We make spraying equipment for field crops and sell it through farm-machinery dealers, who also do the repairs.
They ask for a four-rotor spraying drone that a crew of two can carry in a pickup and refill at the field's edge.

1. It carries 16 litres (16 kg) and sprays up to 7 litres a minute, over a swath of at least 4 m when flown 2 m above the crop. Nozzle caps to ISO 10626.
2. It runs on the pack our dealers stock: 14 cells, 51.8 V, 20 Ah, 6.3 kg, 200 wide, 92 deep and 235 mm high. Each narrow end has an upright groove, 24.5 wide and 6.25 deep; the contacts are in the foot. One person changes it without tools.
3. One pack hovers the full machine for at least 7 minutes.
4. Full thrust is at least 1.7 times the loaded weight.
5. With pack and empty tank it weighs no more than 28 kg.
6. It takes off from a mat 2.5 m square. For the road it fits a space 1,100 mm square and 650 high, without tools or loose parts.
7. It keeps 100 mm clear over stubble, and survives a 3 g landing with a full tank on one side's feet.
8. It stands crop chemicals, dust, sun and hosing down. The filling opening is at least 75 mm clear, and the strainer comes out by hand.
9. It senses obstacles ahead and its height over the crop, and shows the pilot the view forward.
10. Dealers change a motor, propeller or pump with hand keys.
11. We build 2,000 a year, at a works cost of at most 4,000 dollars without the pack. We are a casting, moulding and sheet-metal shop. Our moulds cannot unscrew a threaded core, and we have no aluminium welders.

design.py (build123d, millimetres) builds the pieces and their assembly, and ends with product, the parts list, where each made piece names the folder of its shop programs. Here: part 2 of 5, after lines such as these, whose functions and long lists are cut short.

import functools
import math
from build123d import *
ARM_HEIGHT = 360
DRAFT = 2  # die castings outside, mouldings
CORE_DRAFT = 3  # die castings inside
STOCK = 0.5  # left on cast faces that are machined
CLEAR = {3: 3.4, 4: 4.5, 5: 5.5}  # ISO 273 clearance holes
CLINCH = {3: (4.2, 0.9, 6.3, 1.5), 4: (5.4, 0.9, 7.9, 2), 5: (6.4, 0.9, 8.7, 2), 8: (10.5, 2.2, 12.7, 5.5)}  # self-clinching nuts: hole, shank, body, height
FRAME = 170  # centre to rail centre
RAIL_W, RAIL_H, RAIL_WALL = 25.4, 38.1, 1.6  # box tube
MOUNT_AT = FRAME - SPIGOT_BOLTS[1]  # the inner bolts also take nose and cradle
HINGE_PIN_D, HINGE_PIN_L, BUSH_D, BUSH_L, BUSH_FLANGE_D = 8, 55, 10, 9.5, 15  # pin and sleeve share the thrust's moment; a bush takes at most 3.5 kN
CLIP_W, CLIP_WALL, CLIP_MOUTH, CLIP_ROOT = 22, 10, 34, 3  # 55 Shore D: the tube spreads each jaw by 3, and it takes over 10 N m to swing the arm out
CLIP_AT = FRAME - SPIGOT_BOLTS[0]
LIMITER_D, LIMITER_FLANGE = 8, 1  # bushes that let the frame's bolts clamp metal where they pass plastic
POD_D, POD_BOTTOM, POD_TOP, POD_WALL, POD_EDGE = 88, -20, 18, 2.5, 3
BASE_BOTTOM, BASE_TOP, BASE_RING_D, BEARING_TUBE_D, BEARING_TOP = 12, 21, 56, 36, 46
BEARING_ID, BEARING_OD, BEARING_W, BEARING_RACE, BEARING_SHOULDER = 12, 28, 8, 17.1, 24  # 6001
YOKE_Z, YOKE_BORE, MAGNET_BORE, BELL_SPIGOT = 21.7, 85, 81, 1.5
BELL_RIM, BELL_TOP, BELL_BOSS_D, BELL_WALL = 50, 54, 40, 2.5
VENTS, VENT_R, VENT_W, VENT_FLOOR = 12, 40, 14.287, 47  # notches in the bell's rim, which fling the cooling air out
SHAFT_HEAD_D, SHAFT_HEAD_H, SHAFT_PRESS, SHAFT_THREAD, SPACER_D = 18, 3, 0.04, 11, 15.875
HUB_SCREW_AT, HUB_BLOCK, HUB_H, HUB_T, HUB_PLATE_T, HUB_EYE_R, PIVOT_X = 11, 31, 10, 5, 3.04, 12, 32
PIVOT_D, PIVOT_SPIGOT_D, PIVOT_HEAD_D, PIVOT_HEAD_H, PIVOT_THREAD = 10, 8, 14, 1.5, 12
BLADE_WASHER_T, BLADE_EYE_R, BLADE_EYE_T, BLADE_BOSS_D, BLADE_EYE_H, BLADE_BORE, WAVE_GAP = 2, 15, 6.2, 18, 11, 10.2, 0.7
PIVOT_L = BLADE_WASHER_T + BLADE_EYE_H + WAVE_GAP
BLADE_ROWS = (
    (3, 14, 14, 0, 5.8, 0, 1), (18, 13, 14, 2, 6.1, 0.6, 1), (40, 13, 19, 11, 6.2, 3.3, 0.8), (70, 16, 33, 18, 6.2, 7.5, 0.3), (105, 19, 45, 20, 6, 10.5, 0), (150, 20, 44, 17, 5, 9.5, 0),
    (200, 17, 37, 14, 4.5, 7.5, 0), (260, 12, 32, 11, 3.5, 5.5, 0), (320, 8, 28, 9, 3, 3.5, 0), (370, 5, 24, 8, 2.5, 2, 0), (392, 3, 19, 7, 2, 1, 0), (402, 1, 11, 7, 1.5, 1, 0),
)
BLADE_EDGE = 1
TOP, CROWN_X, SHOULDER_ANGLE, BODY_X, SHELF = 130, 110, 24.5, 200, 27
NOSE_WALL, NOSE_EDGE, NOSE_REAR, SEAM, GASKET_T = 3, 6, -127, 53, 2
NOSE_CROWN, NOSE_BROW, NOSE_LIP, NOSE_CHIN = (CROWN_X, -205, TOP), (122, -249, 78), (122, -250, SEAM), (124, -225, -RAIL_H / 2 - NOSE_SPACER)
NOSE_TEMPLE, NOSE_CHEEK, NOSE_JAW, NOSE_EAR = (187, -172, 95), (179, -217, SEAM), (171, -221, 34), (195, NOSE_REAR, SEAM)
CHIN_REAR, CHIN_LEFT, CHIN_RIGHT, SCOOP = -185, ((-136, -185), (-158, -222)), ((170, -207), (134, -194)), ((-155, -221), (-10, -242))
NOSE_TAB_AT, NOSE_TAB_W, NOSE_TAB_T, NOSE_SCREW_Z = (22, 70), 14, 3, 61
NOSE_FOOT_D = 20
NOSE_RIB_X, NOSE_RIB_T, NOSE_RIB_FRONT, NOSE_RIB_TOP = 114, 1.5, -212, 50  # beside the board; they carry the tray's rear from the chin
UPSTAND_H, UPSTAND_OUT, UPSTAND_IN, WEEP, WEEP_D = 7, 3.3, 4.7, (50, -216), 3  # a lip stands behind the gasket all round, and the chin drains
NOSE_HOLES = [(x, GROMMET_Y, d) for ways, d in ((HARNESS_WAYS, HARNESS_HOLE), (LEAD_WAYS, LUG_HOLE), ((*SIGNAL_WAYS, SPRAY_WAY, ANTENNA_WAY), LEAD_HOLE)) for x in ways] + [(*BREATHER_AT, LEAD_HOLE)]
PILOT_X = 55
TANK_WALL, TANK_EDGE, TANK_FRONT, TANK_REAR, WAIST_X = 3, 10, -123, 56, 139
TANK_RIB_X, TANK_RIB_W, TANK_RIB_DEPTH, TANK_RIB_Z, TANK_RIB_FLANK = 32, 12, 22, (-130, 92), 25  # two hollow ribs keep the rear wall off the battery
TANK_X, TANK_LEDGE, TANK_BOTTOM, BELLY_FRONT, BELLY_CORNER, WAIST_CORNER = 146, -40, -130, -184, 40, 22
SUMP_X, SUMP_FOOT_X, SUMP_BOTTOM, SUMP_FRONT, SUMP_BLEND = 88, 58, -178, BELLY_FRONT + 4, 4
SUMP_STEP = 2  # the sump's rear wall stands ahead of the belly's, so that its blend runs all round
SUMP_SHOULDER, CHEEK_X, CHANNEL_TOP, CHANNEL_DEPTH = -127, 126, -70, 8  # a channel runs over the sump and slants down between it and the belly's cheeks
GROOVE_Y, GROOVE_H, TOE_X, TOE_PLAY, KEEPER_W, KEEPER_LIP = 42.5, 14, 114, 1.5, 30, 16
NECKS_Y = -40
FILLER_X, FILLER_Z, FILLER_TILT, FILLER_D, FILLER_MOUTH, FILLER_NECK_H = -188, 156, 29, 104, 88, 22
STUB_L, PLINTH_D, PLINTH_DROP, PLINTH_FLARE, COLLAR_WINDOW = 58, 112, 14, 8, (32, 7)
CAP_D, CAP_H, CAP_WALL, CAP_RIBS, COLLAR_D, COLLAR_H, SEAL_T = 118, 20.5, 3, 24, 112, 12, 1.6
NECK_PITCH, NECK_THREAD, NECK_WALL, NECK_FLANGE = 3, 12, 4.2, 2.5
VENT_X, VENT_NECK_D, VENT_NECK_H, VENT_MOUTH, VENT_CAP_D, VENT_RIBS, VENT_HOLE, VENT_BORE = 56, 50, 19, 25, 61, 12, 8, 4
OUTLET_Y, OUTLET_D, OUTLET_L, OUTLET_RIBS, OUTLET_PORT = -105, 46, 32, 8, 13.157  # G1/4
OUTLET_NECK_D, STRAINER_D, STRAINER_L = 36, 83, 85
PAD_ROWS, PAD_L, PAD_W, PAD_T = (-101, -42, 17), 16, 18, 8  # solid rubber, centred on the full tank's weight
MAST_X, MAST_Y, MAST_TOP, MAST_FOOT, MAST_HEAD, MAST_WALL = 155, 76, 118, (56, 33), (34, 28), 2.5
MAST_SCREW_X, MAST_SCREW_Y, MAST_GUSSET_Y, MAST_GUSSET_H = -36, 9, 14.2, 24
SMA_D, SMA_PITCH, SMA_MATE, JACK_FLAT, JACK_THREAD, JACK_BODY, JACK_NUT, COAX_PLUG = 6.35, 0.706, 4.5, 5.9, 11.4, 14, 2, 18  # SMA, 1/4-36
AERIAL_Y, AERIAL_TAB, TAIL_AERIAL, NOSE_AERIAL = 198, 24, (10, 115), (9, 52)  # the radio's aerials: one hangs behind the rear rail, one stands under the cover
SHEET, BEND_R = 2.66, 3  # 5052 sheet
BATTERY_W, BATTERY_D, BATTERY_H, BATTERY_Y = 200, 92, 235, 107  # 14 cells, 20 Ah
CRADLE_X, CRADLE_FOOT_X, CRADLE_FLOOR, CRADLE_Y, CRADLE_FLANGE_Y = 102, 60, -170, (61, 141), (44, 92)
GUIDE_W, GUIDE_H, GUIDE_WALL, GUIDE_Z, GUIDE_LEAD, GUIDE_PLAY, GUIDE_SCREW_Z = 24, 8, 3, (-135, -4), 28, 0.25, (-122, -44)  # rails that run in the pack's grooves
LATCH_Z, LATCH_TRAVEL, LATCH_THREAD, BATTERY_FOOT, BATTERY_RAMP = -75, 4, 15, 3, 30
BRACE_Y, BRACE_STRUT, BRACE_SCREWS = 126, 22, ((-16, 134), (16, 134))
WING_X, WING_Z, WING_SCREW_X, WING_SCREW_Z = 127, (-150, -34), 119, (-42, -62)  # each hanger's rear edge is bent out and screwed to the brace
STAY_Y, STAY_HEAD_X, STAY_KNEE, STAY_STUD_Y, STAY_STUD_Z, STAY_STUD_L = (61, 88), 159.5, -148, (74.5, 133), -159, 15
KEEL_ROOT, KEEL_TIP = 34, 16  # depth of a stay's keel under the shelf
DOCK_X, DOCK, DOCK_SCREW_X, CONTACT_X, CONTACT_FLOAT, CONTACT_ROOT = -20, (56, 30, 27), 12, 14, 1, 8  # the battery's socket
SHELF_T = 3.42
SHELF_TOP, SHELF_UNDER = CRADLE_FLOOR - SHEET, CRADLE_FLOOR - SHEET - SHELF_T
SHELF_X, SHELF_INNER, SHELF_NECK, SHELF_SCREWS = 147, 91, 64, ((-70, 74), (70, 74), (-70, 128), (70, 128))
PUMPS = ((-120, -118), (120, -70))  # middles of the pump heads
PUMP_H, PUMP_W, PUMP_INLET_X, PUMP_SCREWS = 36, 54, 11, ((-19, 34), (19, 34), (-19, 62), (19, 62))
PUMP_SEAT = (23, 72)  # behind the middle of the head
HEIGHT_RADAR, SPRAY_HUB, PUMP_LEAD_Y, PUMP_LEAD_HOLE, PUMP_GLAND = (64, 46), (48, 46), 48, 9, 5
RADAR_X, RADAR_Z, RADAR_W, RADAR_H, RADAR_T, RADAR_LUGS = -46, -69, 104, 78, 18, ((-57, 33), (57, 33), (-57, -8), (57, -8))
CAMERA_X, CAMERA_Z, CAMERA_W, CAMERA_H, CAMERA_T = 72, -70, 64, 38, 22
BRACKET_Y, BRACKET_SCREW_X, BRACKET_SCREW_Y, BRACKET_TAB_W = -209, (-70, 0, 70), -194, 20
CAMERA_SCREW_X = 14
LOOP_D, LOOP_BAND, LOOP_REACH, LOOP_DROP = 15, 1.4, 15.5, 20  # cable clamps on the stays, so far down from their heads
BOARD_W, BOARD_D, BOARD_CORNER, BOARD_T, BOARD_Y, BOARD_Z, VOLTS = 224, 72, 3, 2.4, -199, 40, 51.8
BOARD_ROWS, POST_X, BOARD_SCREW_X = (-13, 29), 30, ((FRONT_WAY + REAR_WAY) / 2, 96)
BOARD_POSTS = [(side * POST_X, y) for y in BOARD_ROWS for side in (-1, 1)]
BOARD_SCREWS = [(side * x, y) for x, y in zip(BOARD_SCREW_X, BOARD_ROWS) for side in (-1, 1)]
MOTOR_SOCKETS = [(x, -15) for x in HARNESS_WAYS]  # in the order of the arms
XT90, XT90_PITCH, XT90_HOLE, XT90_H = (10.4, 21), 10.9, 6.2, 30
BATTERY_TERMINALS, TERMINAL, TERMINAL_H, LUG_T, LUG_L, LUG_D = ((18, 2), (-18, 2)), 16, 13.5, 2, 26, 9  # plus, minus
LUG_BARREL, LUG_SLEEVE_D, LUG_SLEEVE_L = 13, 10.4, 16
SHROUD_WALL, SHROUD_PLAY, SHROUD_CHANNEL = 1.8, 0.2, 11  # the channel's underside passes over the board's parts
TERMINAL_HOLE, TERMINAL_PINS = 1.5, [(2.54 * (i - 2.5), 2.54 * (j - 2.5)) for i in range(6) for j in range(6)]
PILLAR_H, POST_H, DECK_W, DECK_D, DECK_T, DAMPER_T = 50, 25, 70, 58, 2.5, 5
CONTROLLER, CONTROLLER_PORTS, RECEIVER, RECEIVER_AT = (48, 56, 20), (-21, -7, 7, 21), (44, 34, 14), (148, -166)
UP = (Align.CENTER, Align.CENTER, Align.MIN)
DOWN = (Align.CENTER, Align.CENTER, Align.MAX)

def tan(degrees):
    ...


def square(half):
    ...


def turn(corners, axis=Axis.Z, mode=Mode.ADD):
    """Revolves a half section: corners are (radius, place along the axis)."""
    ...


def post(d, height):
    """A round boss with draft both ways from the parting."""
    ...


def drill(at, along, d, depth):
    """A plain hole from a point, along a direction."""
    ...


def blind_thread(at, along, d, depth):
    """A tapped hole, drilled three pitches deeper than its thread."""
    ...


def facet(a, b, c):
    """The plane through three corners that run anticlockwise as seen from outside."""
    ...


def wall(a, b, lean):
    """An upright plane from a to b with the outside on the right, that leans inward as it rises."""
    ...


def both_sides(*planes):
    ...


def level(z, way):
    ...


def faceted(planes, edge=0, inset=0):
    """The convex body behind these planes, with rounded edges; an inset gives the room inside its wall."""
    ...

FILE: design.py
def bell_profile(stock=0):
    """Half section of the bell, from the shaft over the top and back underneath."""
    bore, rim, boss, seat = BEARING_ID / 2, POD_D / 2, BELL_BOSS_D / 2, YOKE_BORE / 2 - 0.02
    top = [(bore - stock, BELL_TOP + stock), (boss - 1.5 * stock, BELL_TOP + stock), (boss + 4, BELL_TOP - 2.6), (rim - 3, BELL_RIM), (rim - 0.2, BELL_RIM - 2), (rim, BEARING_TOP - stock)]
    under = [(seat + 1.5 * stock, BEARING_TOP - stock), (seat + stock, BEARING_TOP - BELL_SPIGOT), (seat - 2, BEARING_TOP - BELL_SPIGOT), (seat - 2.6, BELL_RIM - BELL_WALL), (boss + 2, BELL_TOP - 2.6 - BELL_WALL), (boss, BEARING_TOP + 1.5),
             (bore + 2.6, BEARING_TOP + 1.5), (bore + 2.2, BEARING_TOP - stock), (bore - 2 * stock, BEARING_TOP - stock)]
    return top + under


def make_bell(cast=False):
    with BuildPart() as bell:
        turn(bell_profile(STOCK * cast))
        fillet(bell.edges().filter_by(GeomType.CIRCLE).filter_by_position(Axis.Z, BEARING_TOP + 1, BELL_RIM - BELL_WALL + 0.1), 0.8)  # under the web
        if not cast:
            with Locations(*square(HUB_SCREW_AT)):
                Hole(4 / 2)
            with BuildSketch(Plane.XY.offset(BELL_TOP)):
                with PolarLocations(VENT_R + VENT_W / 2, VENTS):
                    SlotCenterToCenter(VENT_W, VENT_W)
            extrude(amount=VENT_FLOOR - BELL_TOP, mode=Mode.SUBTRACT)
    return bell.part


SHAFT_END = BASE_BOTTOM + 0.3  # short of the bearing's face, so that the washer draws the stack up


def shaft_profile():
    seat, run = (BEARING_ID + SHAFT_PRESS) / 2, BEARING_ID / 2
    return [(run - 0.5, SHAFT_END), (run, SHAFT_END + 0.5), (run, BEARING_TOP), (seat, BEARING_TOP + 0.1), (seat, BELL_TOP), (SHAFT_HEAD_D / 2 - 0.02, BELL_TOP), (SHAFT_HEAD_D / 2 - 0.02, BELL_TOP + SHAFT_HEAD_H - 0.5), (SHAFT_HEAD_D / 2 - 0.5, BELL_TOP + SHAFT_HEAD_H)]


def make_motor_shaft():
    with BuildPart() as shaft:
        turn([(0, SHAFT_END), *shaft_profile(), (0, BELL_TOP + SHAFT_HEAD_H)])
        blind_thread((0, 0, SHAFT_END), (0, 0, 1), 5, SHAFT_THREAD)
    return shaft.part


SPACER_L, SPACER_BORE = BEARING_TOP - BASE_BOTTOM - 2 * BEARING_W, BEARING_ID + 0.2


def make_bearing_spacer():
    with BuildPart() as spacer:
        Cylinder(SPACER_D / 2, SPACER_L, align=UP)
        Hole(SPACER_BORE / 2)
    return spacer.part


def hub_outline():
    with BuildSketch() as outline:
        Polygon((PIVOT_X + HUB_EYE_R, -HUB_EYE_R + 1), (PIVOT_X + HUB_EYE_R, HUB_EYE_R - 1), (HUB_BLOCK / 2, HUB_BLOCK / 2), (-HUB_BLOCK / 2, HUB_BLOCK / 2),
                (-PIVOT_X - HUB_EYE_R, HUB_EYE_R - 1), (-PIVOT_X - HUB_EYE_R, -HUB_EYE_R + 1), (-HUB_BLOCK / 2, -HUB_BLOCK / 2), (HUB_BLOCK / 2, -HUB_BLOCK / 2), align=None)
        fillet(outline.vertices(), HUB_EYE_R - 1)
    return outline.sketch


def hub_block():
    with BuildSketch() as block:
        RectangleRounded(HUB_BLOCK, HUB_BLOCK, HUB_BLOCK / 2 - HUB_SCREW_AT)
    return block.sketch


PIVOT_HOLES = [(PIVOT_X, 0), (-PIVOT_X, 0)]


def make_hub():
    with BuildPart() as hub:
        extrude(hub_outline(), HUB_T)
        extrude(hub_block(), HUB_H)
        Hole(SHAFT_HEAD_D / 2)
        with Locations(*square(HUB_SCREW_AT)):
            Hole(CLEAR[4] / 2)
        with Locations(*PIVOT_HOLES):
            Hole(PIVOT_D / 2)
    return hub.part


def make_hub_plate(cut=False):
    """Ties the tops of the two pivots together, so that one blade pulls against the other."""
    with BuildPart() as plate:
        extrude(hub_outline(), HUB_PLATE_T)
        Hole(6)
        with Locations(*square(HUB_SCREW_AT)):
            Hole(CLEAR[4] / 2)  # the key reaches the hub screws through these
        with Locations(*PIVOT_HOLES):
            Hole(PIVOT_SPIGOT_D / 2 - STOCK * cut)
    return plate.part


PIVOT_TOP = HUB_T + PIVOT_L + HUB_PLATE_T - 0.3  # short of the plate's face, so that the screw draws the plate onto the shoulder


def pivot_profile():
    """From the top down: the spigot for the plate, the journal for the blade, the press seat for the hub, the head."""
    spigot, journal, seat, shoulder = PIVOT_SPIGOT_D / 2 - 0.02, PIVOT_D / 2 - 0.025, PIVOT_D / 2 + 0.02, HUB_T + PIVOT_L
    return [(spigot - 0.3, PIVOT_TOP), (spigot, PIVOT_TOP - 0.3), (spigot, shoulder), (journal, shoulder), (journal, HUB_T), (seat, HUB_T - 0.3), (seat, 0), (PIVOT_HEAD_D / 2, 0), (PIVOT_HEAD_D / 2, -PIVOT_HEAD_H)]


def make_pivot_sleeve():
    """Pressed into the hub from below and let into the plate, it carries the blade in double shear; the screw only keeps the plate on."""
    with BuildPart() as sleeve:
        turn([(0, PIVOT_TOP), *pivot_profile(), (0, -PIVOT_HEAD_H)])
        blind_thread((0, 0, PIVOT_TOP), (0, 0, -1), 5, PIVOT_THREAD)
    return sleeve.part


def blade_line(row, side):
    """The back (side 1) or the face (-1) of a section, from its leading to its trailing edge."""
    x, ahead, behind, angle, thickness, height, full = row
    chord, points = ahead + behind, []
    for t in (0, 0.04, 0.15, 0.33, 0.55, 0.78, 0.94, 1):
        swell = (1 - full) * 2.6 * math.sqrt(t) * (1 - t) + full * (4 * t * (1 - t)) ** 0.25
        points.append((x, ahead - t * chord, height - t * chord * tan(angle) + min(angle, 10) / 320 * chord * 4 * t * (1 - t) + side * (BLADE_EDGE + (thickness - BLADE_EDGE) * swell) / 2))
    return points


@functools.cache
def make_blade_ccw():
    with BuildPart() as blade:
        sections = []
        for row in BLADE_ROWS:
            with BuildLine() as aerofoil:
                back, face = (Edge.make_spline(blade_line(row, side), parameters=range(8)) for side in (1, -1))
                add([back, face])
                Line(back @ 0, face @ 0)
                Line(back @ 1, face @ 1)
            sections.append(Face(aerofoil.wire()))
        loft(sections)
        post(2 * BLADE_EYE_R, BLADE_EYE_T)
        post(BLADE_BOSS_D, BLADE_EYE_H)
        Hole(BLADE_BORE / 2)
    return blade.part


def make_blade_cw():
    with BuildPart() as blade:
        add(make_blade_ccw())
        mirror(about=Plane.XZ, mode=Mode.REPLACE)
    return blade.part


# ---------------------------------------------------------------- Nose
SHOULDER = Plane((CROWN_X, 0, TOP), z_dir=(tan(SHOULDER_ANGLE), 0, 1))
NOSE_SIDE = Plane(NOSE_CHEEK, x_dir=Vector(NOSE_EAR) - Vector(NOSE_CHEEK), z_dir=wall(NOSE_CHEEK, NOSE_EAR, 1).z_dir)
NOSE_SCREWS = both_sides(*[Plane(NOSE_SIDE.from_local_coords((s, NOSE_SCREW_Z - SEAM, 0)), z_dir=NOSE_SIDE.z_dir) for s in NOSE_TAB_AT])
PILOT = Plane((PILOT_X, NOSE_CROWN[1] + 5, TOP))


def across(point):
    return -point[0], *point[1:]


@functools.cache
def cover_body(inset=0):
    with BuildPart() as body:
        add(faceted([level(TOP, 1), facet(across(NOSE_BROW), NOSE_BROW, NOSE_CROWN), facet(across(NOSE_LIP), NOSE_LIP, NOSE_BROW),
                     *both_sides(SHOULDER, facet(NOSE_CROWN, NOSE_BROW, NOSE_TEMPLE), wall(NOSE_LIP, NOSE_CHEEK, DRAFT), NOSE_SIDE), level(SEAM - 20, -1), Plane.ZX.offset(NOSE_REAR + 20)], NOSE_EDGE, inset))
        split(bisect_by=wall(NOSE_EAR, across(NOSE_EAR), 0.7).offset(-inset), keep=Keep.BOTTOM)
    return body.part


def make_nose_cover(moulded=False):
    with BuildPart() as cover:
        add(cover_body())
        add(cover_body(NOSE_WALL), mode=Mode.SUBTRACT)
        split(bisect_by=Plane.XY.offset(SEAM + GASKET_T), keep=Keep.TOP)
        drill(PILOT.origin, (0, 0, -1), 4.1, 10)
        if not moulded:
            for seat in NOSE_SCREWS:
                drill(seat.offset(1).origin, -seat.z_dir, CLEAR[3], NOSE_WALL + 2)
    return cover.part


@functools.cache
def housing_body(inset=0):
    """The tray and its chin, which leaves room for rail, corners, clip and the folded sleeve."""
    flat = lambda line: [(*p, SHELF) for p in line]
    roof = level(SHELF, 1)
    with BuildPart() as body:
        add(faceted([level(NOSE_CHIN[2], -1), facet(across(NOSE_CHIN), NOSE_CHIN, NOSE_LIP), *both_sides(facet(NOSE_LIP, NOSE_CHIN, NOSE_JAW), wall(NOSE_LIP, NOSE_CHEEK, -DRAFT), wall(NOSE_CHEEK, NOSE_EAR, -DRAFT)),
                     level(SEAM + 20, 1), Plane.ZX.offset(NOSE_REAR + 20)], NOSE_EDGE, inset))
        split(bisect_by=wall(NOSE_EAR, across(NOSE_EAR), -DRAFT).offset(-inset), keep=Keep.BOTTOM)
        tunnel = [wall((CLIP_AT + side * (CLIP_W / 2 + 1), 0, SHELF), (CLIP_AT + side * (CLIP_W / 2 + 1), side, SHELF), 1) for side in (1, -1)]
        for planes in ([wall((0, CHIN_REAR, SHELF), (1, CHIN_REAR, SHELF), 1.5)], [wall(*flat(CHIN_LEFT[::-1]), 6)], [wall(*flat(SCOOP[::-1]), 4)], tunnel,
                       [wall(*flat(CHIN_RIGHT[::-1]), 1.5), wall((CLIP_AT, 0, 0), (CLIP_AT, -1, 0), 0)]):
            add(faceted([roof, *planes], inset=-inset), mode=Mode.SUBTRACT)
    return body.part


BOARD_HOLES = [(x, BOARD_Y + y) for x, y in BOARD_POSTS + BOARD_SCREWS]
CHIN_FLOOR = NOSE_CHIN[2]
SEAM_CORNERS = [NOSE_LIP, NOSE_CHEEK, NOSE_EAR, across(NOSE_EAR), across(NOSE_CHEEK), across(NOSE_LIP)]


def make_nose_housing(moulded=False):
    with BuildPart() as housing:
        add(housing_body())
        with Locations((MOUNT_AT, -FRAME, RAIL_H / 2), (-MOUNT_AT, -FRAME, RAIL_H / 2)):
            Cone(NOSE_FOOT_D / 2, NOSE_FOOT_D / 2 + 0.4, SHELF + 1 - RAIL_H / 2, align=UP)
        split(bisect_by=Plane.XY.offset(SEAM), keep=Keep.BOTTOM)
        extrude(Plane.XY.offset(SEAM) * rounded_outline(gasket_corners(UPSTAND_OUT)), UPSTAND_H, taper=DRAFT + 0.5)
        with BuildPart(mode=Mode.SUBTRACT):
            add(housing_body(NOSE_WALL))
            extrude(Plane.XY.offset(SEAM) * rounded_outline(gasket_corners(NOSE_WALL)), UPSTAND_H + 1)
            add(faceted([wall(a, b, -0.6) for a, b in zip(SEAM_CORNERS, SEAM_CORNERS[1:] + SEAM_CORNERS)], inset=UPSTAND_IN), mode=Mode.INTERSECT)
        with BuildPart():  # ribs
            with BuildSketch(Plane.XY.offset(NOSE_RIB_TOP)):
                with Locations((NOSE_RIB_X, NOSE_RIB_FRONT), (-NOSE_RIB_X, NOSE_RIB_FRONT)):
                    Rectangle(NOSE_RIB_T, NOSE_REAR - NOSE_RIB_FRONT, align=(Align.CENTER, Align.MIN))
            extrude(amount=CHIN_FLOOR - NOSE_RIB_TOP, taper=-0.55)
            add(housing_body(NOSE_WALL), mode=Mode.INTERSECT)
        drill((*WEEP, CHIN_FLOOR), (0, 0, 1), WEEP_D, NOSE_WALL + 1)
        for x in (MOUNT_AT, -MOUNT_AT):  # feet on the rail, cored to the wall's thickness
            with Locations((x, -FRAME, RAIL_H / 2 + NOSE_WALL)):
                Cone(NOSE_FOOT_D / 2 - NOSE_WALL, NOSE_FOOT_D / 2 - NOSE_WALL + 0.3, SHELF - RAIL_H / 2 + 1, align=UP, mode=Mode.SUBTRACT)
            drill((x, -FRAME, SHELF), (0, 0, -1), LIMITER_D, 10)
        for x, y in BOARD_HOLES:  # bosses for the board: on the shelf, or in the chin under a pillar
            top = BOARD_Z if y > CHIN_REAR else BOARD_Z - PILLAR_H
            floor = (SHELF if y > CHIN_REAR else CHIN_FLOOR) + NOSE_WALL
            with Locations((x, y, top)):
                Cone(4.4, 4, top - floor + 1, align=DOWN)
            drill((x, y, top), (0, 0, -1), 4, 5)
            with Locations((x, y, top - 5)):
                Cone(1.6, 1.75, top - 5 - floor, align=DOWN, mode=Mode.SUBTRACT)
        for x in BRACKET_SCREW_X:
            with Locations((x, BRACKET_SCREW_Y, CHIN_FLOOR + 1)):
                Cone(5.3, 5, 11, align=UP)
            drill((x, BRACKET_SCREW_Y, CHIN_FLOOR), (0, 0, 1), 5, 9.5)
        for seat in NOSE_SCREWS:  # tabs inside the cover
            out = Vector(seat.z_dir.X, seat.z_dir.Y, 0).normalized()
            with BuildSketch(Plane(seat.origin + Vector(0, 0, SHELF + 2 - NOSE_SCREW_Z), x_dir=out)):
                with Locations((-NOSE_WALL - NOSE_TAB_T / 2, 0)):
                    Rectangle(NOSE_TAB_T + 2 * (NOSE_SCREW_Z - SHELF - 2) * tan(0.6), NOSE_TAB_W)
            extrude(amount=NOSE_SCREW_Z + 6 - SHELF - 2, taper=0.6)
            if not moulded:
                drill(seat.origin, -seat.z_dir, 4, NOSE_WALL + NOSE_TAB_T + 1)
        for x, y, d in NOSE_HOLES:
            drill((x, y, SHELF - 1), (0, 0, 1), d, NOSE_WALL + 2)
    return housing.part


def gasket_corners(inset):
    """The seam's outline as (x, y, radius), anticlockwise from the front."""
    ring = [(p, 1 if p[1] == NOSE_REAR else NOSE_EDGE - inset) for p in SEAM_CORNERS]
    out = []
    for (a, _), (b, radius), (c, _) in zip(ring[-1:] + ring, ring, ring[1:] + ring):
        n, m = wall(a, b, 0).z_dir, wall(b, c, 0).z_dir
        corner = Vector(b) - (n + m) * inset / (1 + n.dot(m))
        out.append((corner.X, corner.Y, radius))
    return out


def rounded_outline(corners):
    """A face from corners (x, y, radius)."""
    with BuildSketch() as outline:
        Polygon(*[c[:2] for c in corners], align=None)
        for x, y, radius in corners:
            if radius:
                fillet(outline.vertices().sort_by_distance((x, y, 0))[0], radius)
    return outline.sketch


def make_nose_gasket():
    with BuildPart() as gasket:
        extrude(rounded_outline(gasket_corners(0)), GASKET_T + 1)
        extrude(rounded_outline(gasket_corners(NOSE_WALL + 0.1)), GASKET_T + 1, mode=Mode.SUBTRACT)
    return gasket.part


def make_power_board():
    with BuildPart() as board:
        with BuildSketch():
            RectangleRounded(BOARD_W, BOARD_D, BOARD_CORNER)
            with Locations(*BOARD_POSTS, *BOARD_SCREWS):
                Circle(3.2 / 2, mode=Mode.SUBTRACT)
            with Locations(*MOTOR_SOCKETS):
                with GridLocations(1, XT90_PITCH, 1, 2):
                    Circle(XT90_HOLE / 2, mode=Mode.SUBTRACT)
            with Locations(*BATTERY_TERMINALS):
                with Locations(*TERMINAL_PINS):
                    Circle(TERMINAL_HOLE / 2, mode=Mode.SUBTRACT)
        extrude(amount=BOARD_T)
    return board.part


DECK_Y = sum(BOARD_ROWS) / 2


def make_avionics_deck():
    """Insulating, as it roofs both poles of the battery."""
    with BuildPart() as deck:
        with BuildSketch():
            with Locations((0, DECK_Y)):
                RectangleRounded(DECK_W, DECK_D, 4)
        extrude(amount=DECK_T, taper=DRAFT)
        with Locations(*BOARD_POSTS):
            Hole(CLEAR[3] / 2)
    return deck.part


SHROUD_END = LUG_L + 3


def make_terminal_shroud():
    """Sits square on a battery terminal and walls it in up to the deck; its channel keeps the lug from turning."""
    pocket, channel, lean = TERMINAL + 2 * SHROUD_PLAY, LUG_SLEEVE_D + 2 * SHROUD_PLAY, 0.6
    top, floor = POST_H - SHROUD_PLAY - SHROUD_CHANNEL, Plane.XY.offset(SHROUD_CHANNEL)
    with BuildPart() as shroud:
        with BuildSketch(floor):
            RectangleRounded(pocket + 2 * SHROUD_WALL, pocket + 2 * SHROUD_WALL, SHROUD_WALL)
        extrude(amount=-SHROUD_CHANNEL, taper=lean)
        with BuildSketch(floor):
            RectangleRounded(pocket + 2 * SHROUD_WALL, pocket + 2 * SHROUD_WALL, SHROUD_WALL)
            Rectangle(channel + 2 * SHROUD_WALL, SHROUD_END, align=(Align.CENTER, Align.MIN))
        extrude(amount=top, taper=lean)
        for height in (top, -SHROUD_CHANNEL):
            with BuildSketch(floor):
                RectangleRounded(pocket, pocket, 0.5)
            extrude(amount=height, taper=-lean, mode=Mode.SUBTRACT)
        with BuildSketch(floor.offset(SHROUD_WALL)):
            Rectangle(channel, SHROUD_END + 1, align=(Align.CENTER, Align.MIN))
        extrude(amount=top, taper=-lean, mode=Mode.SUBTRACT)
    return shroud.part


def make_controller_damper():
    with BuildPart() as damper:
        with BuildSketch():
            RectangleRounded(CONTROLLER[0] - 4, CONTROLLER[1] - 4, 3)
        extrude(amount=DAMPER_T)
    return damper.part


# ---------------------------------------------------------------- Tank
FILLER = Plane((FILLER_X, NECKS_Y, FILLER_Z), x_dir=(1, 0, tan(FILLER_TILT)), z_dir=(-tan(FILLER_TILT), 0, 1))
VENT = Plane((VENT_X, NECKS_Y, TOP + VENT_NECK_H))
DRAIN = Plane((0, NECKS_Y, SUMP_BOTTOM - VENT_NECK_H), x_dir=(1, 0, 0), z_dir=(0, 0, -1))

OUTLET = Plane((0, OUTLET_Y, SUMP_BOTTOM - VENT_NECK_H), x_dir=(1, 0, 0), z_dir=(0, 0, -1))
TANK_OPENINGS = [(FILLER.offset(-FILLER_NECK_H), FILLER_MOUTH), *[(lip.offset(-VENT_NECK_H), VENT_MOUTH) for lip in (VENT, DRAIN, OUTLET)]]


@functools.cache
def tank_body():
    """Shoulders on the frame, a waist through it, and the belly with its sump."""
    front, rear, flank = Plane.XZ.offset(-TANK_FRONT), Plane.ZX.offset(TANK_REAR), Plane.YZ.offset(TANK_X)
    cut_off = lambda x, y, size: wall((x - size, y, 0), (x, y + size, 0), 0)
    with BuildPart() as body:
        add(faceted([level(TOP, 1), level(SHELF, -1), front, rear, *both_sides(SHOULDER, Plane.YZ.offset(BODY_X))], TANK_EDGE))
        add(faceted([level(SHELF + 40, 1), level(TANK_LEDGE - 40, -1), front, rear, *both_sides(Plane.YZ.offset(WAIST_X), cut_off(WAIST_X, TANK_FRONT, WAIST_CORNER))], TANK_EDGE))
        with BuildPart() as belly:
            add(faceted([level(TANK_LEDGE, 1), level(TANK_BOTTOM, -1), Plane.XZ.offset(-BELLY_FRONT), rear, Plane((0, BELLY_FRONT + 12, TANK_BOTTOM), z_dir=(0, -4, -1)), *both_sides(flank, cut_off(TANK_X, BELLY_FRONT, BELLY_CORNER))], TANK_EDGE))
            add(faceted([Plane((0, BELLY_FRONT, CHANNEL_TOP), z_dir=(0, 0.5, 1)), Plane.ZX.offset(BELLY_FRONT + CHANNEL_DEPTH + 8), *both_sides(Plane((CHEEK_X, BELLY_FRONT, TANK_BOTTOM), z_dir=(1, 0.6, 1)))], TANK_EDGE / 2), mode=Mode.SUBTRACT)
            fillet(belly.edges(Select.NEW), TANK_EDGE / 2)
        add(faceted([level(CHANNEL_TOP - 14, 1), level(SUMP_BOTTOM, -1), Plane.XZ.offset(-SUMP_FRONT), rear.offset(-SUMP_STEP), Plane((0, SUMP_FRONT + 32, SUMP_BOTTOM), z_dir=(0, -1.15, -1)), Plane((0, 0, SUMP_BOTTOM), z_dir=(0, 0.15, -1)),
                     *both_sides(Plane.YZ.offset(SUMP_X), Plane((SUMP_FOOT_X, 0, SUMP_BOTTOM), z_dir=(1, 0, -1)), Plane((SUMP_X, 0, SUMP_SHOULDER), z_dir=(1, 0, 1.2)))], TANK_EDGE))
        fillet(body.edges(Select.NEW), SUMP_BLEND)
        for x in (TANK_RIB_X, -TANK_RIB_X):
            floor = TANK_REAR - TANK_RIB_DEPTH
            flanks = [Plane((x + way * TANK_RIB_W / 2, floor, 0), z_dir=(way, -tan(TANK_RIB_FLANK), 0)) for way in (1, -1)]
            ends = [Plane((x, floor, z), z_dir=(0, -1, way)) for z, way in zip(TANK_RIB_Z, (-1, 1))]
            add(faceted([Plane.XZ.offset(-floor), *flanks, *ends], TANK_EDGE / 2), mode=Mode.SUBTRACT)
            fillet(body.edges(Select.NEW), TANK_EDGE / 2)
        for side in (1, -1):  # grooves for the four toes, which hold the tank down and stop it on every side
            groove = [level(RAIL_H / 2 + GROOVE_H, 1), level(RAIL_H / 2, -1), Plane((side * (TOE_X - TOE_PLAY), 0, 0), z_dir=(-side, 0, 0))]
            add(faceted([*groove, Plane.XZ.offset(-GROOVE_Y)], TOE_PLAY), mode=Mode.SUBTRACT)
            add(faceted([*groove, Plane.ZX.offset(KEEPER_W / 2 + TOE_PLAY - MOUNT_AT), Plane((side * (WAIST_X + GROOVE_H), 0, 0), z_dir=(side, 0, 0))], TOE_PLAY), mode=Mode.SUBTRACT)
        with BuildPart(mode=Mode.PRIVATE) as stub:  # it widens to a plinth under the collar
            turn([(0, 0), (FILLER_D / 2, 0), (FILLER_D / 2, -PLINTH_DROP), (PLINTH_D / 2, -PLINTH_DROP - PLINTH_FLARE), (PLINTH_D / 2, -STUB_L), (0, -STUB_L)])
            fillet(stub.edges().filter_by(GeomType.CIRCLE).filter_by_position(Axis.Z, 1 - STUB_L, 1), 4)
        with Locations(FILLER.offset(-FILLER_NECK_H)):
            add(stub.part)
        fillet(body.edges(Select.NEW), TANK_EDGE)
    return body.part


def make_tank(moulded=False):
    with BuildPart() as tank:
        add(tank_body())
        offset(amount=-TANK_WALL, kind=Kind.ARC, mode=Mode.SUBTRACT)
        if not moulded:
            for seat, d in TANK_OPENINGS:
                drill(seat.origin, -seat.z_dir, d, TANK_WALL + 1)
    return tank.part


def cap_bore(neck):
    """The bore as moulded, from the cap's ceiling to its rim; the thread is chased in it."""
    return [(0, 0), (neck / 2 - 1.9, 0), (neck / 2 - 1.7, CAP_WALL - CAP_H), (0, CAP_WALL - CAP_H)]


def screw_cap(neck, outside, ribs, moulded):
    """A ribbed cap; its ceiling lies on z = 0."""
    skirt = neck / 2 + 2.4
    with BuildPart() as cap:
        with Locations((0, 0, CAP_WALL)):
            Cone(skirt + 0.3, skirt, CAP_H, align=DOWN)
        fillet(cap.edges().filter_by(GeomType.CIRCLE).sort_by(Axis.Z)[-1], 1.5)
        with BuildSketch(Plane.XY.offset(CAP_WALL - CAP_H)):
            with PolarLocations((skirt - 1.5 + outside / 2) / 2, ribs):
                RectangleRounded(outside / 2 - skirt + 1.5, 3, 0.8)
        extrude(amount=CAP_H - 2, taper=1)
        turn(cap_bore(neck), mode=Mode.SUBTRACT)
        if not moulded:
            with Locations((0, 0, -RELIEF_SHORT)):
                Cylinder(neck / 2, CAP_H, align=DOWN, mode=Mode.SUBTRACT)
                Cylinder(neck / 2 + 0.3, NECK_RELIEF - RELIEF_SHORT, align=DOWN, mode=Mode.SUBTRACT)
    return cap.part


CAP_BOSS_D, CAP_BOSS_H = 32, 6


def make_filler_cap(moulded=False):
    with BuildPart() as cap:
        add(screw_cap(FILLER_D, CAP_D, CAP_RIBS, moulded))
        with Locations((0, 0, CAP_WALL)):
            Cone(CAP_BOSS_D / 2, CAP_BOSS_D / 2 - 1, CAP_BOSS_H, align=UP)  # boss for the tether
        Cone(CAP_BOSS_D / 2 - CAP_WALL, CAP_BOSS_D / 2 - CAP_WALL - 1, CAP_BOSS_H, align=UP, mode=Mode.SUBTRACT)
    return cap.part


def make_vent_cap(moulded=False):
    """Also closes the drain, where its hole takes the level sensor."""
    with BuildPart() as cap:
        add(screw_cap(VENT_NECK_D, VENT_CAP_D, VENT_RIBS, moulded))
        Hole(VENT_HOLE / 2)
    return cap.part


def flat_ring(outside, inside, thickness):
    with BuildPart() as ring:
        Cylinder(outside / 2, thickness, align=UP)
        Hole(inside / 2)
    return ring.part


GASKET_SHEET = 2


def make_filler_gasket():
    return flat_ring(FILLER_D - 0.4, FILLER_MOUTH, GASKET_SHEET)


def make_cap_gasket():
    return flat_ring(VENT_NECK_D - 0.4, VENT_MOUTH + 10, GASKET_SHEET)


def make_outlet_gasket():
    return flat_ring(OUTLET_NECK_D - 0.4, VENT_MOUTH, GASKET_SHEET)


def make_tank_pad():
    with BuildPart() as pad:
        with BuildSketch():
            RectangleRounded(PAD_W, PAD_L, 3)
        extrude(amount=PAD_T)
    return pad.part


COLLAR_LUG_R, NECK_RELIEF, RELIEF_SHORT, NECK_ROOT = COLLAR_D / 2 + 4, 4, 0.25, 1.9


def neck_outside(d, height, moulded):
    """Half section of a threaded neck, from its lip on z = 0 down to its flange."""
    # Necks and caps are moulded plain and their threads cut, as no mould here unscrews its core
    r, flange = d / 2, NECK_FLANGE - height
    if moulded:
        return [(r + 0.1, 0), (r + 0.3, flange)]
    return [(r - 1, 0), (r, -1), (r, -NECK_THREAD), (r - NECK_ROOT, -NECK_THREAD), (r - NECK_ROOT, -NECK_THREAD - NECK_RELIEF), (r + 0.3, -NECK_THREAD - NECK_RELIEF), (r + 0.3, flange)]


def make_filler_neck(moulded=False):
    """Spin-welded on the tank's stub; its spigot centres it, and its skirt holds the cap's tether."""
    bore, seat, hem, spigot = FILLER_D / 2 - NECK_WALL, -FILLER_NECK_H, NECK_FLANGE - FILLER_NECK_H - COLLAR_H, FILLER_MOUTH / 2 - 0.1
    with BuildPart() as neck:
        turn([(bore + 0.2, 0), *neck_outside(FILLER_D, FILLER_NECK_H, moulded), (COLLAR_D / 2 - 0.3, seat + NECK_FLANGE), (COLLAR_D / 2, hem), (FILLER_D / 2 + 0.95, hem), (FILLER_D / 2 + 0.8, seat),
              (spigot, seat), (spigot - 0.1, seat - 2), (spigot - 1.9, seat - 2), (spigot - 2, seat), (spigot - 1.9, seat + NECK_FLANGE), (bore, seat + NECK_FLANGE)])
        with BuildSketch(Plane.XY.offset(hem)):
            with Locations((COLLAR_LUG_R - 0.5, 0)):
                RectangleRounded(11, 10, 2)
        extrude(amount=4, taper=1)
        with Locations((COLLAR_LUG_R, 0)):
            Hole(3 / 2)
        with BuildPart(mode=Mode.SUBTRACT):  # a window in the front of the skirt
            with BuildSketch(Plane.XY.offset(seat + NECK_FLANGE - COLLAR_WINDOW[1])):
                with Locations((0, -COLLAR_D / 2)):
                    Rectangle(COLLAR_WINDOW[0], COLLAR_H)
            extrude(amount=COLLAR_WINDOW[1], taper=-CORE_DRAFT)
            Cone(FILLER_D / 2 + 0.7, FILLER_D / 2 + 0.2, -hem, align=DOWN, mode=Mode.SUBTRACT)
    return neck.part


def welded_neck(d, moulded):
    """Spin-welded on the tank; its spigot centres it in the opening."""
    bore, seat, spigot = d / 2 - NECK_WALL, -VENT_NECK_H, VENT_MOUTH / 2 - 0.1
    with BuildPart() as neck:
        turn([(bore + 0.2, 0), *neck_outside(d, VENT_NECK_H, moulded), (d / 2 + 3, seat + NECK_FLANGE), (d / 2 + 3, seat), (spigot, seat), (spigot, seat - 2), (spigot - 2, seat - 2),
              (spigot - 2, seat + NECK_FLANGE), (bore, seat + NECK_FLANGE)])
    return neck.part


def make_small_neck(moulded=False):
    return welded_neck(VENT_NECK_D, moulded)


def make_outlet_neck(moulded=False):
    return welded_neck(OUTLET_NECK_D, moulded)


OUTLET_FACE = OUTLET_L - VENT_NECK_H - SEAL_T


def make_outlet(moulded=False):
    """Screws on under the sump; its port is G1/4."""
    rim, boss = OUTLET_NECK_D / 2 + 2.4, OUTLET_PORT / 2 + 3
    with BuildPart() as outlet:
        add(screw_cap(OUTLET_NECK_D, OUTLET_D, OUTLET_RIBS, moulded))
        turn([(rim - 3.2, 1), (rim, 1), (rim - 0.15, OUTLET_FACE - 1.5), (rim - 1.5, OUTLET_FACE), (rim - 3, OUTLET_FACE)])
        with Locations((0, 0, 1)):
            Cone(boss + 0.2, boss, OUTLET_FACE - 1, align=UP)
        if moulded:
            Cone(OUTLET_PORT / 2 - 1.1, OUTLET_PORT / 2 - 1.3, OUTLET_FACE, align=UP, mode=Mode.SUBTRACT)
        else:
            Hole(OUTLET_PORT / 2)
    return outlet.part


def jack_hole():
    """For an SMA bulkhead jack, whose flat keeps it from turning."""
    with BuildSketch() as opening:
        Circle(SMA_D / 2 + 0.1)
        with Locations((JACK_FLAT - SMA_D / 2 + 0.1, 0)):
            Rectangle(SMA_D, SMA_D, align=(Align.MIN, Align.CENTER), mode=Mode.SUBTRACT)
    return opening.sketch


def make_antenna_mast():
    height = MAST_TOP - RAIL_H / 2 - SHEET
    with BuildPart() as mast:
        with BuildSketch():
            with Locations(((MAST_SCREW_X - 7) / 2, 0)):
                RectangleRounded(-MAST_SCREW_X + 7, MAST_FOOT[1] - 2, 4)
        extrude(amount=3, taper=DRAFT)
        with BuildPart():  # gussets
            with BuildSketch():
                with Locations(*[(MAST_SCREW_X + 8, y) for y in (-MAST_GUSSET_Y, 0, MAST_GUSSET_Y)]):
                    Rectangle(26, 2)
            extrude(amount=MAST_GUSSET_H, taper=0.6)
            split(bisect_by=Plane((MAST_SCREW_X - 5, 0, 3), z_dir=(-1.2, 0, 1)), keep=Keep.BOTTOM)
        for inset, mode in ((0, Mode.ADD), (MAST_WALL, Mode.SUBTRACT)):
            for (length, width), z in ((MAST_FOOT, 0), (MAST_HEAD, height - inset)):
                with BuildSketch(Plane.XY.offset(z)):
                    RectangleRounded(length - 2 * inset, width - 2 * inset, 9 - inset)
            loft(mode=mode)
        extrude(jack_hole(), height, mode=Mode.SUBTRACT)
        with Locations((MAST_SCREW_X, MAST_SCREW_Y), (MAST_SCREW_X, -MAST_SCREW_Y)):
            Hole(CLEAR[4] / 2)
    return mast.part


# ---------------------------------------------------------------- Sheet metal
def bent_strip(line):
    """The section of a sheet that lies to the left of a bent line."""
    line = [Vector(p) for p in line]
    ways = [(b - a).normalized() for a, b in zip(line, line[1:])]
    lefts = [Vector(-w.Y, w.X) * SHEET for w in ways]
    near, far = [(*tuple(line[0])[:2], 0)], [(*tuple(line[0] + lefts[0])[:2], 0)]
    for k, corner in enumerate(line[1:-1]):
        to_left = ways[k].cross(ways[k + 1]).Z > 0
        near.append((corner.X, corner.Y, BEND_R + SHEET * to_left))
        far.append((*tuple(corner + (lefts[k] + lefts[k + 1]) / (1 + ways[k].dot(ways[k + 1])))[:2], BEND_R + SHEET * (not to_left)))
    return rounded_outline([*near, (*tuple(line[-1])[:2], 0), (*tuple(line[-1] + lefts[-1])[:2], 0), *far[::-1]])


def mirrored(corners):
    """Completes an outline of (x, y, radius) that is drawn for one side."""
    return [*corners, *[(-x, y, radius) for x, y, radius in corners[::-1]]]


FLANGE_END, BRACE_BACK, WALL_SHOULDER = FRAME + RAIL_W / 2, FRAME - RAIL_W / 2, 12
LEAD_WINDOW = (BATTERY_Y, CRADLE_FLOOR + 18, 34, 18)  # y, z, wide, high; the battery's leads pass through it with their lugs on
WING_SCREWS = [(side * WING_SCREW_X, z) for side in (-1, 1) for z in WING_SCREW_Z]
DOCK_SCREWS = [(DOCK_X + side * DOCK_SCREW_X, BATTERY_Y) for side in (-1, 1)]
MAST_SCREWS = [(MAST_X + MAST_SCREW_X, MAST_Y + side * MAST_SCREW_Y) for side in (-1, 1)]
ANTENNA_HOLE = (MAST_X - 10, MAST_Y), 8


def hanger(side):
    """One side of the battery's cradle. With its stay it hangs from a side rail, its wing makes a box with the brace, and its toe holds the tank down."""
    top, outside, back = RAIL_H / 2, CRADLE_X + SHEET, BRACE_BACK - SHEET
    upright = [(side * x, z) for x, z in ((CRADLE_FOOT_X, SHELF_TOP), (outside, SHELF_TOP), (outside, top), (FLANGE_END, top))][::side]
    wing = [(side * x, y) for x, y in ((outside, CRADLE_Y[1]), (outside, back - SHEET), (WING_X, back - SHEET))][::side]
    with BuildPart() as sheet:
        extrude(Plane.XZ.offset(-CRADLE_Y[0]) * bent_strip(upright), CRADLE_Y[1] - CRADLE_Y[0], dir=(0, 1, 0))
        extrude(Plane.XY.offset(WING_Z[0]) * bent_strip(wing), WING_Z[1] - WING_Z[0], dir=(0, 0, 1))
        with BuildSketch(Plane.YZ):
            Polygon((CRADLE_FLANGE_Y[1], WALL_SHOULDER), (BATTERY_Y + GUIDE_W / 2, GUIDE_Z[1]), (CRADLE_Y[1], WING_Z[1]), (CRADLE_Y[1], 2 * top), (CRADLE_FLANGE_Y[1], 2 * top), align=None)
            with Locations(LEAD_WINDOW[:2]):
                RectangleRounded(*LEAD_WINDOW[2:], 6)
            with Locations(*[(BATTERY_Y, z) for z in GUIDE_SCREW_Z]):
                Circle(CLINCH[4][0] / 2)
            with Locations(*[(y, STAY_STUD_Z) for y in STAY_STUD_Y]):
                Circle(5 / 2)
        extrude(amount=FLANGE_END, both=True, mode=Mode.SUBTRACT)
        with Locations((side * (TOE_X + FLANGE_END) / 2, (CRADLE_FLANGE_Y[0] + CRADLE_Y[0]) / 2, top)):
            Box(FLANGE_END - TOE_X, CRADLE_Y[0] - CRADLE_FLANGE_Y[0], SHEET, align=UP)
        with Locations((side * FRAME, MOUNT_AT)):
            Hole(CLEAR[5] / 2)
        with Locations(*SHELF_SCREWS):
            Hole(CLEAR[4] / 2)
        for z in WING_SCREW_Z:
            drill((side * WING_SCREW_X, back, z), (0, -1, 0), CLINCH[4][0], SHEET)
    return sheet.part


def make_left_hanger():
    return hanger(-1)


def make_right_hanger():
    with BuildPart() as right:
        add(hanger(1))
        with Locations(*MAST_SCREWS):
            Hole(CLINCH[4][0] / 2)
        with Locations(ANTENNA_HOLE[0]):
            Hole(ANTENNA_HOLE[1] / 2)
        drill((0, BATTERY_Y, LATCH_Z), (1, 0, 0), CLINCH[8][0], FLANGE_END)
    return right.part


def make_battery_guide():
    """Its back lies on z = 0, and X is up. The tapered head finds the pack's groove; the latch lies below the crest."""
    foot, head = GUIDE_Z
    seat = GUIDE_H - GUIDE_WALL
    with BuildPart() as guide:
        for inset, mode in ((0, Mode.ADD), (GUIDE_WALL - 0.5, Mode.SUBTRACT)):
            add(faceted([level(GUIDE_H, 1), level(-5 * inset, -1), Plane((head, 0, GUIDE_WALL - 1), z_dir=(GUIDE_H - GUIDE_WALL + 1, 0, GUIDE_LEAD)), wall((foot, 1, 0), (foot, 0, 0), 1), wall((head, 0, 0), (head, 1, 0), 1),
                         *[wall(*[(x, side * y, 0) for x, y in line[::-side]], 1) for side in (1, -1) for line in ([(foot, GUIDE_W / 2), (head, GUIDE_W / 2)], [(head - GUIDE_LEAD, GUIDE_W / 2), (head, GUIDE_W / 5)])]], inset=inset), mode=mode)
        with Locations(*[(z, 0) for z in GUIDE_SCREW_Z]):
            Cone(6.8, 7, GUIDE_H - 1, align=UP)
            Hole(CLEAR[4] / 2)
        with Locations(*[(z, 0, seat) for z in GUIDE_SCREW_Z]):
            Cone(4.3, 4.5, GUIDE_WALL, align=UP, mode=Mode.SUBTRACT)
        with Locations((LATCH_Z, 0)):
            Hole(CLINCH[8][2] / 2 + 0.4)
    return guide.part


def make_bay_brace():
    """Closes the battery's bay at the back. Its wings hang both hangers from the rear rail, and its struts keep the shelf from swaying."""
    top, foot, shoulder, knee = MOUNT_AT + AERIAL_TAB / 2, BRACE_SCREWS[1][0] + 10, RAIL_H / 2 - 14, CRADLE_FLOOR + 14
    hem, inner = WING_SCREW_Z[1] - 8, top - BRACE_STRUT
    line = [(BRACE_Y, SHELF_TOP), (BRACE_BACK, SHELF_TOP), (BRACE_BACK, RAIL_H / 2), (AERIAL_Y + AERIAL_TAB / 2, RAIL_H / 2)]
    outline = [(foot, SHELF_UNDER, 0), (foot, knee, 10), (inner - 6, hem, 10), (WING_X, hem, 4), (WING_X, WING_Z[1], 8), (top, shoulder, 10), (top, RAIL_H, 0)]
    with BuildPart() as brace:
        extrude(Plane.YZ * bent_strip(line), FRAME, both=True)
        extrude(Plane.XZ * rounded_outline(mirrored(outline)), ARM_HEIGHT, both=True, mode=Mode.INTERSECT)
        extrude(Plane.XZ * rounded_outline([(inner, shoulder - 8, 5), (-inner, shoulder - 8, 5), (0, knee, 8)]), ARM_HEIGHT, both=True, mode=Mode.SUBTRACT)
        with BuildSketch():  # only the aerial's tab stands out behind the rail
            with Locations((AERIAL_TAB - top, FLANGE_END)):
                RectangleRounded(2 * top, FRAME, 4, align=(Align.MIN, Align.MIN))
        extrude(amount=RAIL_H, mode=Mode.SUBTRACT)
        fillet(brace.edges().filter_by(Axis.Z).group_by(Axis.Y)[-1], 4)
        with Locations((MOUNT_AT, FRAME), (-MOUNT_AT, FRAME)):
            Hole(CLEAR[5] / 2)
        with Locations(*BRACE_SCREWS):
            Hole(CLEAR[4] / 2)
        for x, z in WING_SCREWS:
            drill((x, BRACE_BACK, z), (0, -1, 0), CLEAR[4], SHEET)
        extrude(Pos(-MOUNT_AT, AERIAL_Y) * jack_hole(), RAIL_H, mode=Mode.SUBTRACT)
    return brace.part


KEEPER_LINE = [(TOE_X, RAIL_H / 2), (FLANGE_END, RAIL_H / 2), (FLANGE_END, RAIL_H / 2 - KEEPER_LIP)]


def make_tank_keeper():
    """Slides in over a side rail; its toe holds the tank's front, and its lip keeps it square to the rail."""
    with BuildPart() as keeper:
        extrude(Plane.XZ * bent_strip(KEEPER_LINE), KEEPER_W / 2, both=True)
        fillet(keeper.edges().filter_by(Axis.Z).group_by(Axis.X)[0], 3)
        with Locations((FRAME, 0)):
            Hole(CLINCH[5][0] / 2)
    return keeper.part


PUMP_HOLES = [(x + dx, y + dy) for x, y in PUMPS for dx, dy in PUMP_SCREWS]
INNER_PUMP_HOLES, OUTER_PUMP_HOLES = ([(x, y) for x, y in PUMP_HOLES if (abs(x) > PUMPS[1][0]) == outer] for outer in (False, True))
PUMP_LEADS = [(x, y + PUMP_LEAD_Y) for x, y in PUMPS]


def shelf_side(side):
    """From the middle round the finger under one pump, and back along the cradle."""
    front, rear = (PUMPS[side > 0][1] + y for y in PUMP_SEAT)
    corners = [(SHELF_NECK, CRADLE_Y[0], 8), (SHELF_INNER, rear, 8), (SHELF_INNER, front, 4), (SHELF_X, front, 4), (SHELF_X, rear, 8), (CRADLE_X + 2, CRADLE_Y[0] - 6, 8), (CRADLE_X + 2, CRADLE_Y[1], 3)]
    return [(side * x, y, radius) for x, y, radius in corners][::side]


def make_pump_shelf():
    with BuildPart() as shelf:
        extrude(rounded_outline(shelf_side(1) + shelf_side(-1)), SHELF_T)
        with Locations(*SHELF_SCREWS, *BRACE_SCREWS, *DOCK_SCREWS, *PUMP_HOLES):
            Hole(CLEAR[4] / 2)
        with Locations(*PUMP_LEADS, (DOCK_X, BATTERY_Y)):
            Hole(PUMP_LEAD_HOLE / 2)
    return shelf.part


STAY_X, KEEL_Z = CRADLE_X + 2 * SHEET, SHELF_UNDER - KEEL_ROOT
STAY_LINE = [(STAY_X, KEEL_Z), (STAY_X, STAY_KNEE), (STAY_HEAD_X, -RAIL_H / 2 - SHEET), (FLANGE_END - 2, -RAIL_H / 2 - SHEET)]
SEAT_LINE = [(STAY_X, KEEL_Z), (STAY_X, SHELF_UNDER - SHEET), (SHELF_X, SHELF_UNDER - SHEET)]


def stay_section(side):
    """X runs outward and Y up."""
    return Plane((0, 0, 0), x_dir=(side, 0, 0), z_dir=(0, -side, 0))


def clamp_seat(side):
    """On the outer face of a stay's strap; X runs down it."""
    knee, head = (Vector(side * x, STAY_STUD_Y[0], z) for x, z in STAY_LINE[1:3])
    down = (knee - head).normalized()
    return Plane(head + down * LOOP_DROP, x_dir=down, z_dir=down.cross(Vector(0, side, 0)))


def stay(side):
    """Its strap and the hanger make a triangle from the side rail to the cradle's floor, and its keel runs forward under the pump."""
    front, rear = (PUMPS[side > 0][1] + y for y in PUMP_SEAT)
    (first, last), end, ear = STAY_Y, CRADLE_Y[1], STAY_STUD_Y[1] - 8
    relief, sill = SHELF_UNDER - 2 * SHEET - BEND_R, CRADLE_FLOOR + 7
    keel = [(rear + 4, relief, 1.5), (front, relief, 0), (front, SHELF_UNDER - KEEL_TIP, 3), (first - 20, KEEL_Z, 20), (last, KEEL_Z, 20), (end, SHELF_TOP - 8, 4)]
    lap = [(end, STAY_STUD_Z + 8, 4), (ear, STAY_STUD_Z + 8, 4), (ear, sill, 4), (last, sill, 6), (last, 0, 0), (first, 0, 0), (first, SHELF_UNDER, 2), (rear + 4, SHELF_UNDER, 1.5)]
    with BuildPart() as sheet:
        extrude(stay_section(side) * bent_strip(STAY_LINE), FRAME, both=True)
        extrude(Plane.YZ * rounded_outline(keel + lap), ARM_HEIGHT, both=True, mode=Mode.INTERSECT)
        with BuildPart():  # two tabs under the pump, one on each side of its lead
            extrude(stay_section(side) * bent_strip(SEAT_LINE), FRAME, both=True)
            with Locations((0, front, relief)):
                Box(2 * FRAME, rear - front, KEEL_ROOT, align=(Align.CENTER, Align.MIN, Align.MIN), mode=Mode.INTERSECT)
            with Locations((0, PUMP_LEADS[side > 0][1], relief)):
                Box(2 * FRAME, PUMP_LEAD_HOLE + 3, KEEL_ROOT, align=UP, mode=Mode.SUBTRACT)
        for y in STAY_STUD_Y:
            drill((side * CRADLE_X, y, STAY_STUD_Z), (side, 0, 0), CLEAR[5], 2 * SHEET + 1)
        drill(clamp_seat(side).offset(1).origin, -clamp_seat(side).z_dir, 5, SHEET + 2)
        with Locations((side * FRAME, MOUNT_AT)):
            Hole(CLEAR[5] / 2)
        with Locations(*OUTER_PUMP_HOLES):
            Hole(CLEAR[4] / 2)
    return sheet.part


def make_left_stay():
    return stay(-1)


def make_right_stay():
    return stay(1)


RADAR_SCREWS = [(RADAR_X + x, RADAR_Z + z - 6 * (z > 0)) for x, z in RADAR_LUGS]
CAMERA_SCREWS = [(CAMERA_X + side * CAMERA_SCREW_X, CAMERA_Z) for side in (1, -1)]
BRACKET_LINE = [(BRACKET_TAB_W / 2 - FRAME, CHIN_FLOOR), (BRACKET_Y, CHIN_FLOOR), (BRACKET_Y, RADAR_Z - RADAR_H)]


def bracket_outline(top):
    """The upright plate as (x, z, radius): a back for the radar and a stalk for the camera."""
    left, right, low, bar, stalk = RADAR_X - RADAR_W / 2 - 10, RADAR_X + RADAR_W / 2 + 10, RADAR_Z - 14, CHIN_FLOOR - 9, MOUNT_AT + BRACKET_TAB_W / 2
    return [(left, top, 0), (left, RADAR_Z + 20, 3), (left + 10, RADAR_Z + 20, 1), (left + 10, RADAR_Z - 2, 1), (left, RADAR_Z - 2, 3), (left, low, 3), (right, low, 3), (right, RADAR_Z - 2, 3), (right - 10, RADAR_Z - 2, 1), (right - 10, RADAR_Z + 20, 1),
            (right, RADAR_Z + 20, 3), (right, bar, 2), (CAMERA_X - 9, bar, 2), (CAMERA_X - 9, CAMERA_Z + 12, 2), (CAMERA_X - 22, CAMERA_Z + 12, 3), (CAMERA_X - 22, CAMERA_Z - 8, 3), (CAMERA_X + 22, CAMERA_Z - 8, 3), (CAMERA_X + 22, CAMERA_Z + 12, 3),
            (stalk, CAMERA_Z + 12, 2), (stalk, top, 0)]


def make_sensor_bracket():
    """Carries radar and camera. Its two tabs are clamped under the front rail, so that the nose is held there and on top and cannot nod."""
    root, inner, outer = BRACKET_SCREW_Y + 8, MOUNT_AT - BRACKET_TAB_W / 2, MOUNT_AT + BRACKET_TAB_W / 2
    with BuildPart() as bracket:
        extrude(Plane.YZ * bent_strip(BRACKET_LINE), FRAME, both=True)
        extrude(Plane.XZ * rounded_outline(bracket_outline(0)), ARM_HEIGHT, both=True, mode=Mode.INTERSECT)
        for gap in ((-FRAME, -outer), (-inner, inner)):  # beside and between the tabs
            with BuildSketch():
                with Locations((sum(gap) / 2, root)):
                    RectangleRounded(gap[1] - gap[0], FRAME, 4, align=(Align.CENTER, Align.MIN))
            extrude(amount=-ARM_HEIGHT, mode=Mode.SUBTRACT)
        fillet(bracket.edges().filter_by(Axis.Z).group_by(Axis.Y)[-1], 4)
        with Locations((MOUNT_AT, -FRAME), (-MOUNT_AT, -FRAME)):
            Hole(CLEAR[5] / 2)
        with Locations(*[(x, BRACKET_SCREW_Y) for x in BRACKET_SCREW_X]):
            Hole(CLEAR[4] / 2)
        for holes, d in ((RADAR_SCREWS, CLINCH[3][0]), (CAMERA_SCREWS, CLEAR[3])):
            for x, z in holes:
                drill((x, BRACKET_Y, z), (0, 1, 0), d, SHEET)
    return bracket.part


# ---------------------------------------------------------------- Standard parts
CAP_HEAD = {3: (5.5, 3, 2.5), 4: (7, 4, 3), 5: (8.5, 5, 4)}  # ISO 4762: head, height, key
BUTTON_HEAD = {3: (5.7, 1.65, 2), 4: (7.6, 2.2, 2.5), 5: (9.5, 2.75, 3), 8: (14, 4.4, 5)}  # ISO 7380
LOCK_NUT = {4: (7, 3.2, 5), 5: (8, 4.7, 6.2), 6: (10, 5.2, 7)}  # ISO 10511: across flats, hexagon, height


def hexagon(across_flats, z, height, mode=Mode.ADD):
    with BuildSketch(Plane.XY.offset(z)) as flats:
        RegularPolygon(across_flats / 2, 6, major_radius=False)
    extrude(flats.sketch, height, mode=mode)


def make_cap_screw(d, length):
    head, height, key = CAP_HEAD[d]
    with BuildPart() as screw:
        turn([(0, -length), (0.38 * d, -length), (d / 2, 0.12 * d - length), (d / 2, 0), (head / 2, 0), (head / 2, 0.9 * height), (0.45 * head, height), (0, height)])
        hexagon(key, height, -height / 2, Mode.SUBTRACT)
    return screw.part


def make_button_screw(d, length):
    head, height, key = BUTTON_HEAD[d]
    with BuildPart() as screw:
        turn([(0, -length), (0.38 * d, -length), (d / 2, 0.12 * d - length), (d / 2, 0), (head / 2, 0), (head / 2, 0.15 * height), (0.45 * head, 0.45 * height), (0.24 * head, height), (0, height)])
        hexagon(key, height, -0.6 * height, Mode.SUBTRACT)
    return screw.part


def make_lock_nut(d):
    flats, body, height = LOCK_NUT[d]
    with BuildPart() as nut:
        hexagon(flats, 0, body)
        Cylinder(0.47 * flats, height, align=UP)
        Hole(d / 2)
    return nut.part


def make_thin_nut():
    with BuildPart() as nut:
        hexagon(13, 0, 4)
        Hole(8 / 2)
    return nut.part


def make_hinge_pin():
    shoulder = HINGE_PIN_D / 2 - 0.01
    with BuildPart() as screw:
        turn([(0, -11), (2.4, -11), (3, -10.4), (3, -2.5), (2.3, -2.5), (2.3, 0), (shoulder - 0.2, 0), (shoulder, 0.2), (shoulder, HINGE_PIN_L), (6.5, HINGE_PIN_L), (6.5, HINGE_PIN_L + 5), (6, HINGE_PIN_L + 5.5), (0, HINGE_PIN_L + 5.5)])
        hexagon(4, HINGE_PIN_L + 5.5, -3.3, Mode.SUBTRACT)
    return screw.part


def make_stud(d, length):
    """Self-clinching; its head lies flush in the sheet's far face, on z = 0."""
    with BuildPart() as stud:
        turn([(0, 0), (d / 2, 0), (d / 2, length - 0.12 * d), (0.38 * d, length), (0, length)])
    return stud.part


def make_clinch_nut(d):
    """Its shank goes into the sheet below z = 0."""
    hole, shank, body, height = CLINCH[d]
    with BuildPart() as nut:
        turn([(d / 2, -shank), (hole / 2, -shank), (hole / 2, 0), (body / 2, 0), (body / 2, height), (d / 2, height)])
    return nut.part


def make_limiter():
    with BuildPart() as limiter:
        turn([(2.65, 0), (LIMITER_D / 2 - 0.3, 0), (LIMITER_D / 2, 0.3), (LIMITER_D / 2, CLIP_ROOT), (6, CLIP_ROOT), (6, CLIP_ROOT + LIMITER_FLANGE), (2.65, CLIP_ROOT + LIMITER_FLANGE)])
    return limiter.part


def make_dowel(d, length):
    with BuildPart() as dowel:
        Cylinder(d / 2, length, align=UP)
        chamfer(dowel.edges().filter_by(GeomType.CIRCLE), d / 10)
    return dowel.part


def make_wave_washer():
    """A bowed spring washer, drawn a little into the plate that it presses on."""
    strip, half = 0.4, 9
    bow = WAVE_GAP + 0.2 - strip
    radius = (half**2 + bow**2) / (2 * bow)
    with BuildPart() as washer:
        with BuildSketch(Plane.XZ):
            with Locations((0, radius + strip)):
                Circle(radius + strip)
                Circle(radius, mode=Mode.SUBTRACT)
        extrude(amount=half + 1, both=True)
        Cylinder(half, 2, align=UP, mode=Mode.INTERSECT)
        Hole(10.5 / 2)
    return washer.part
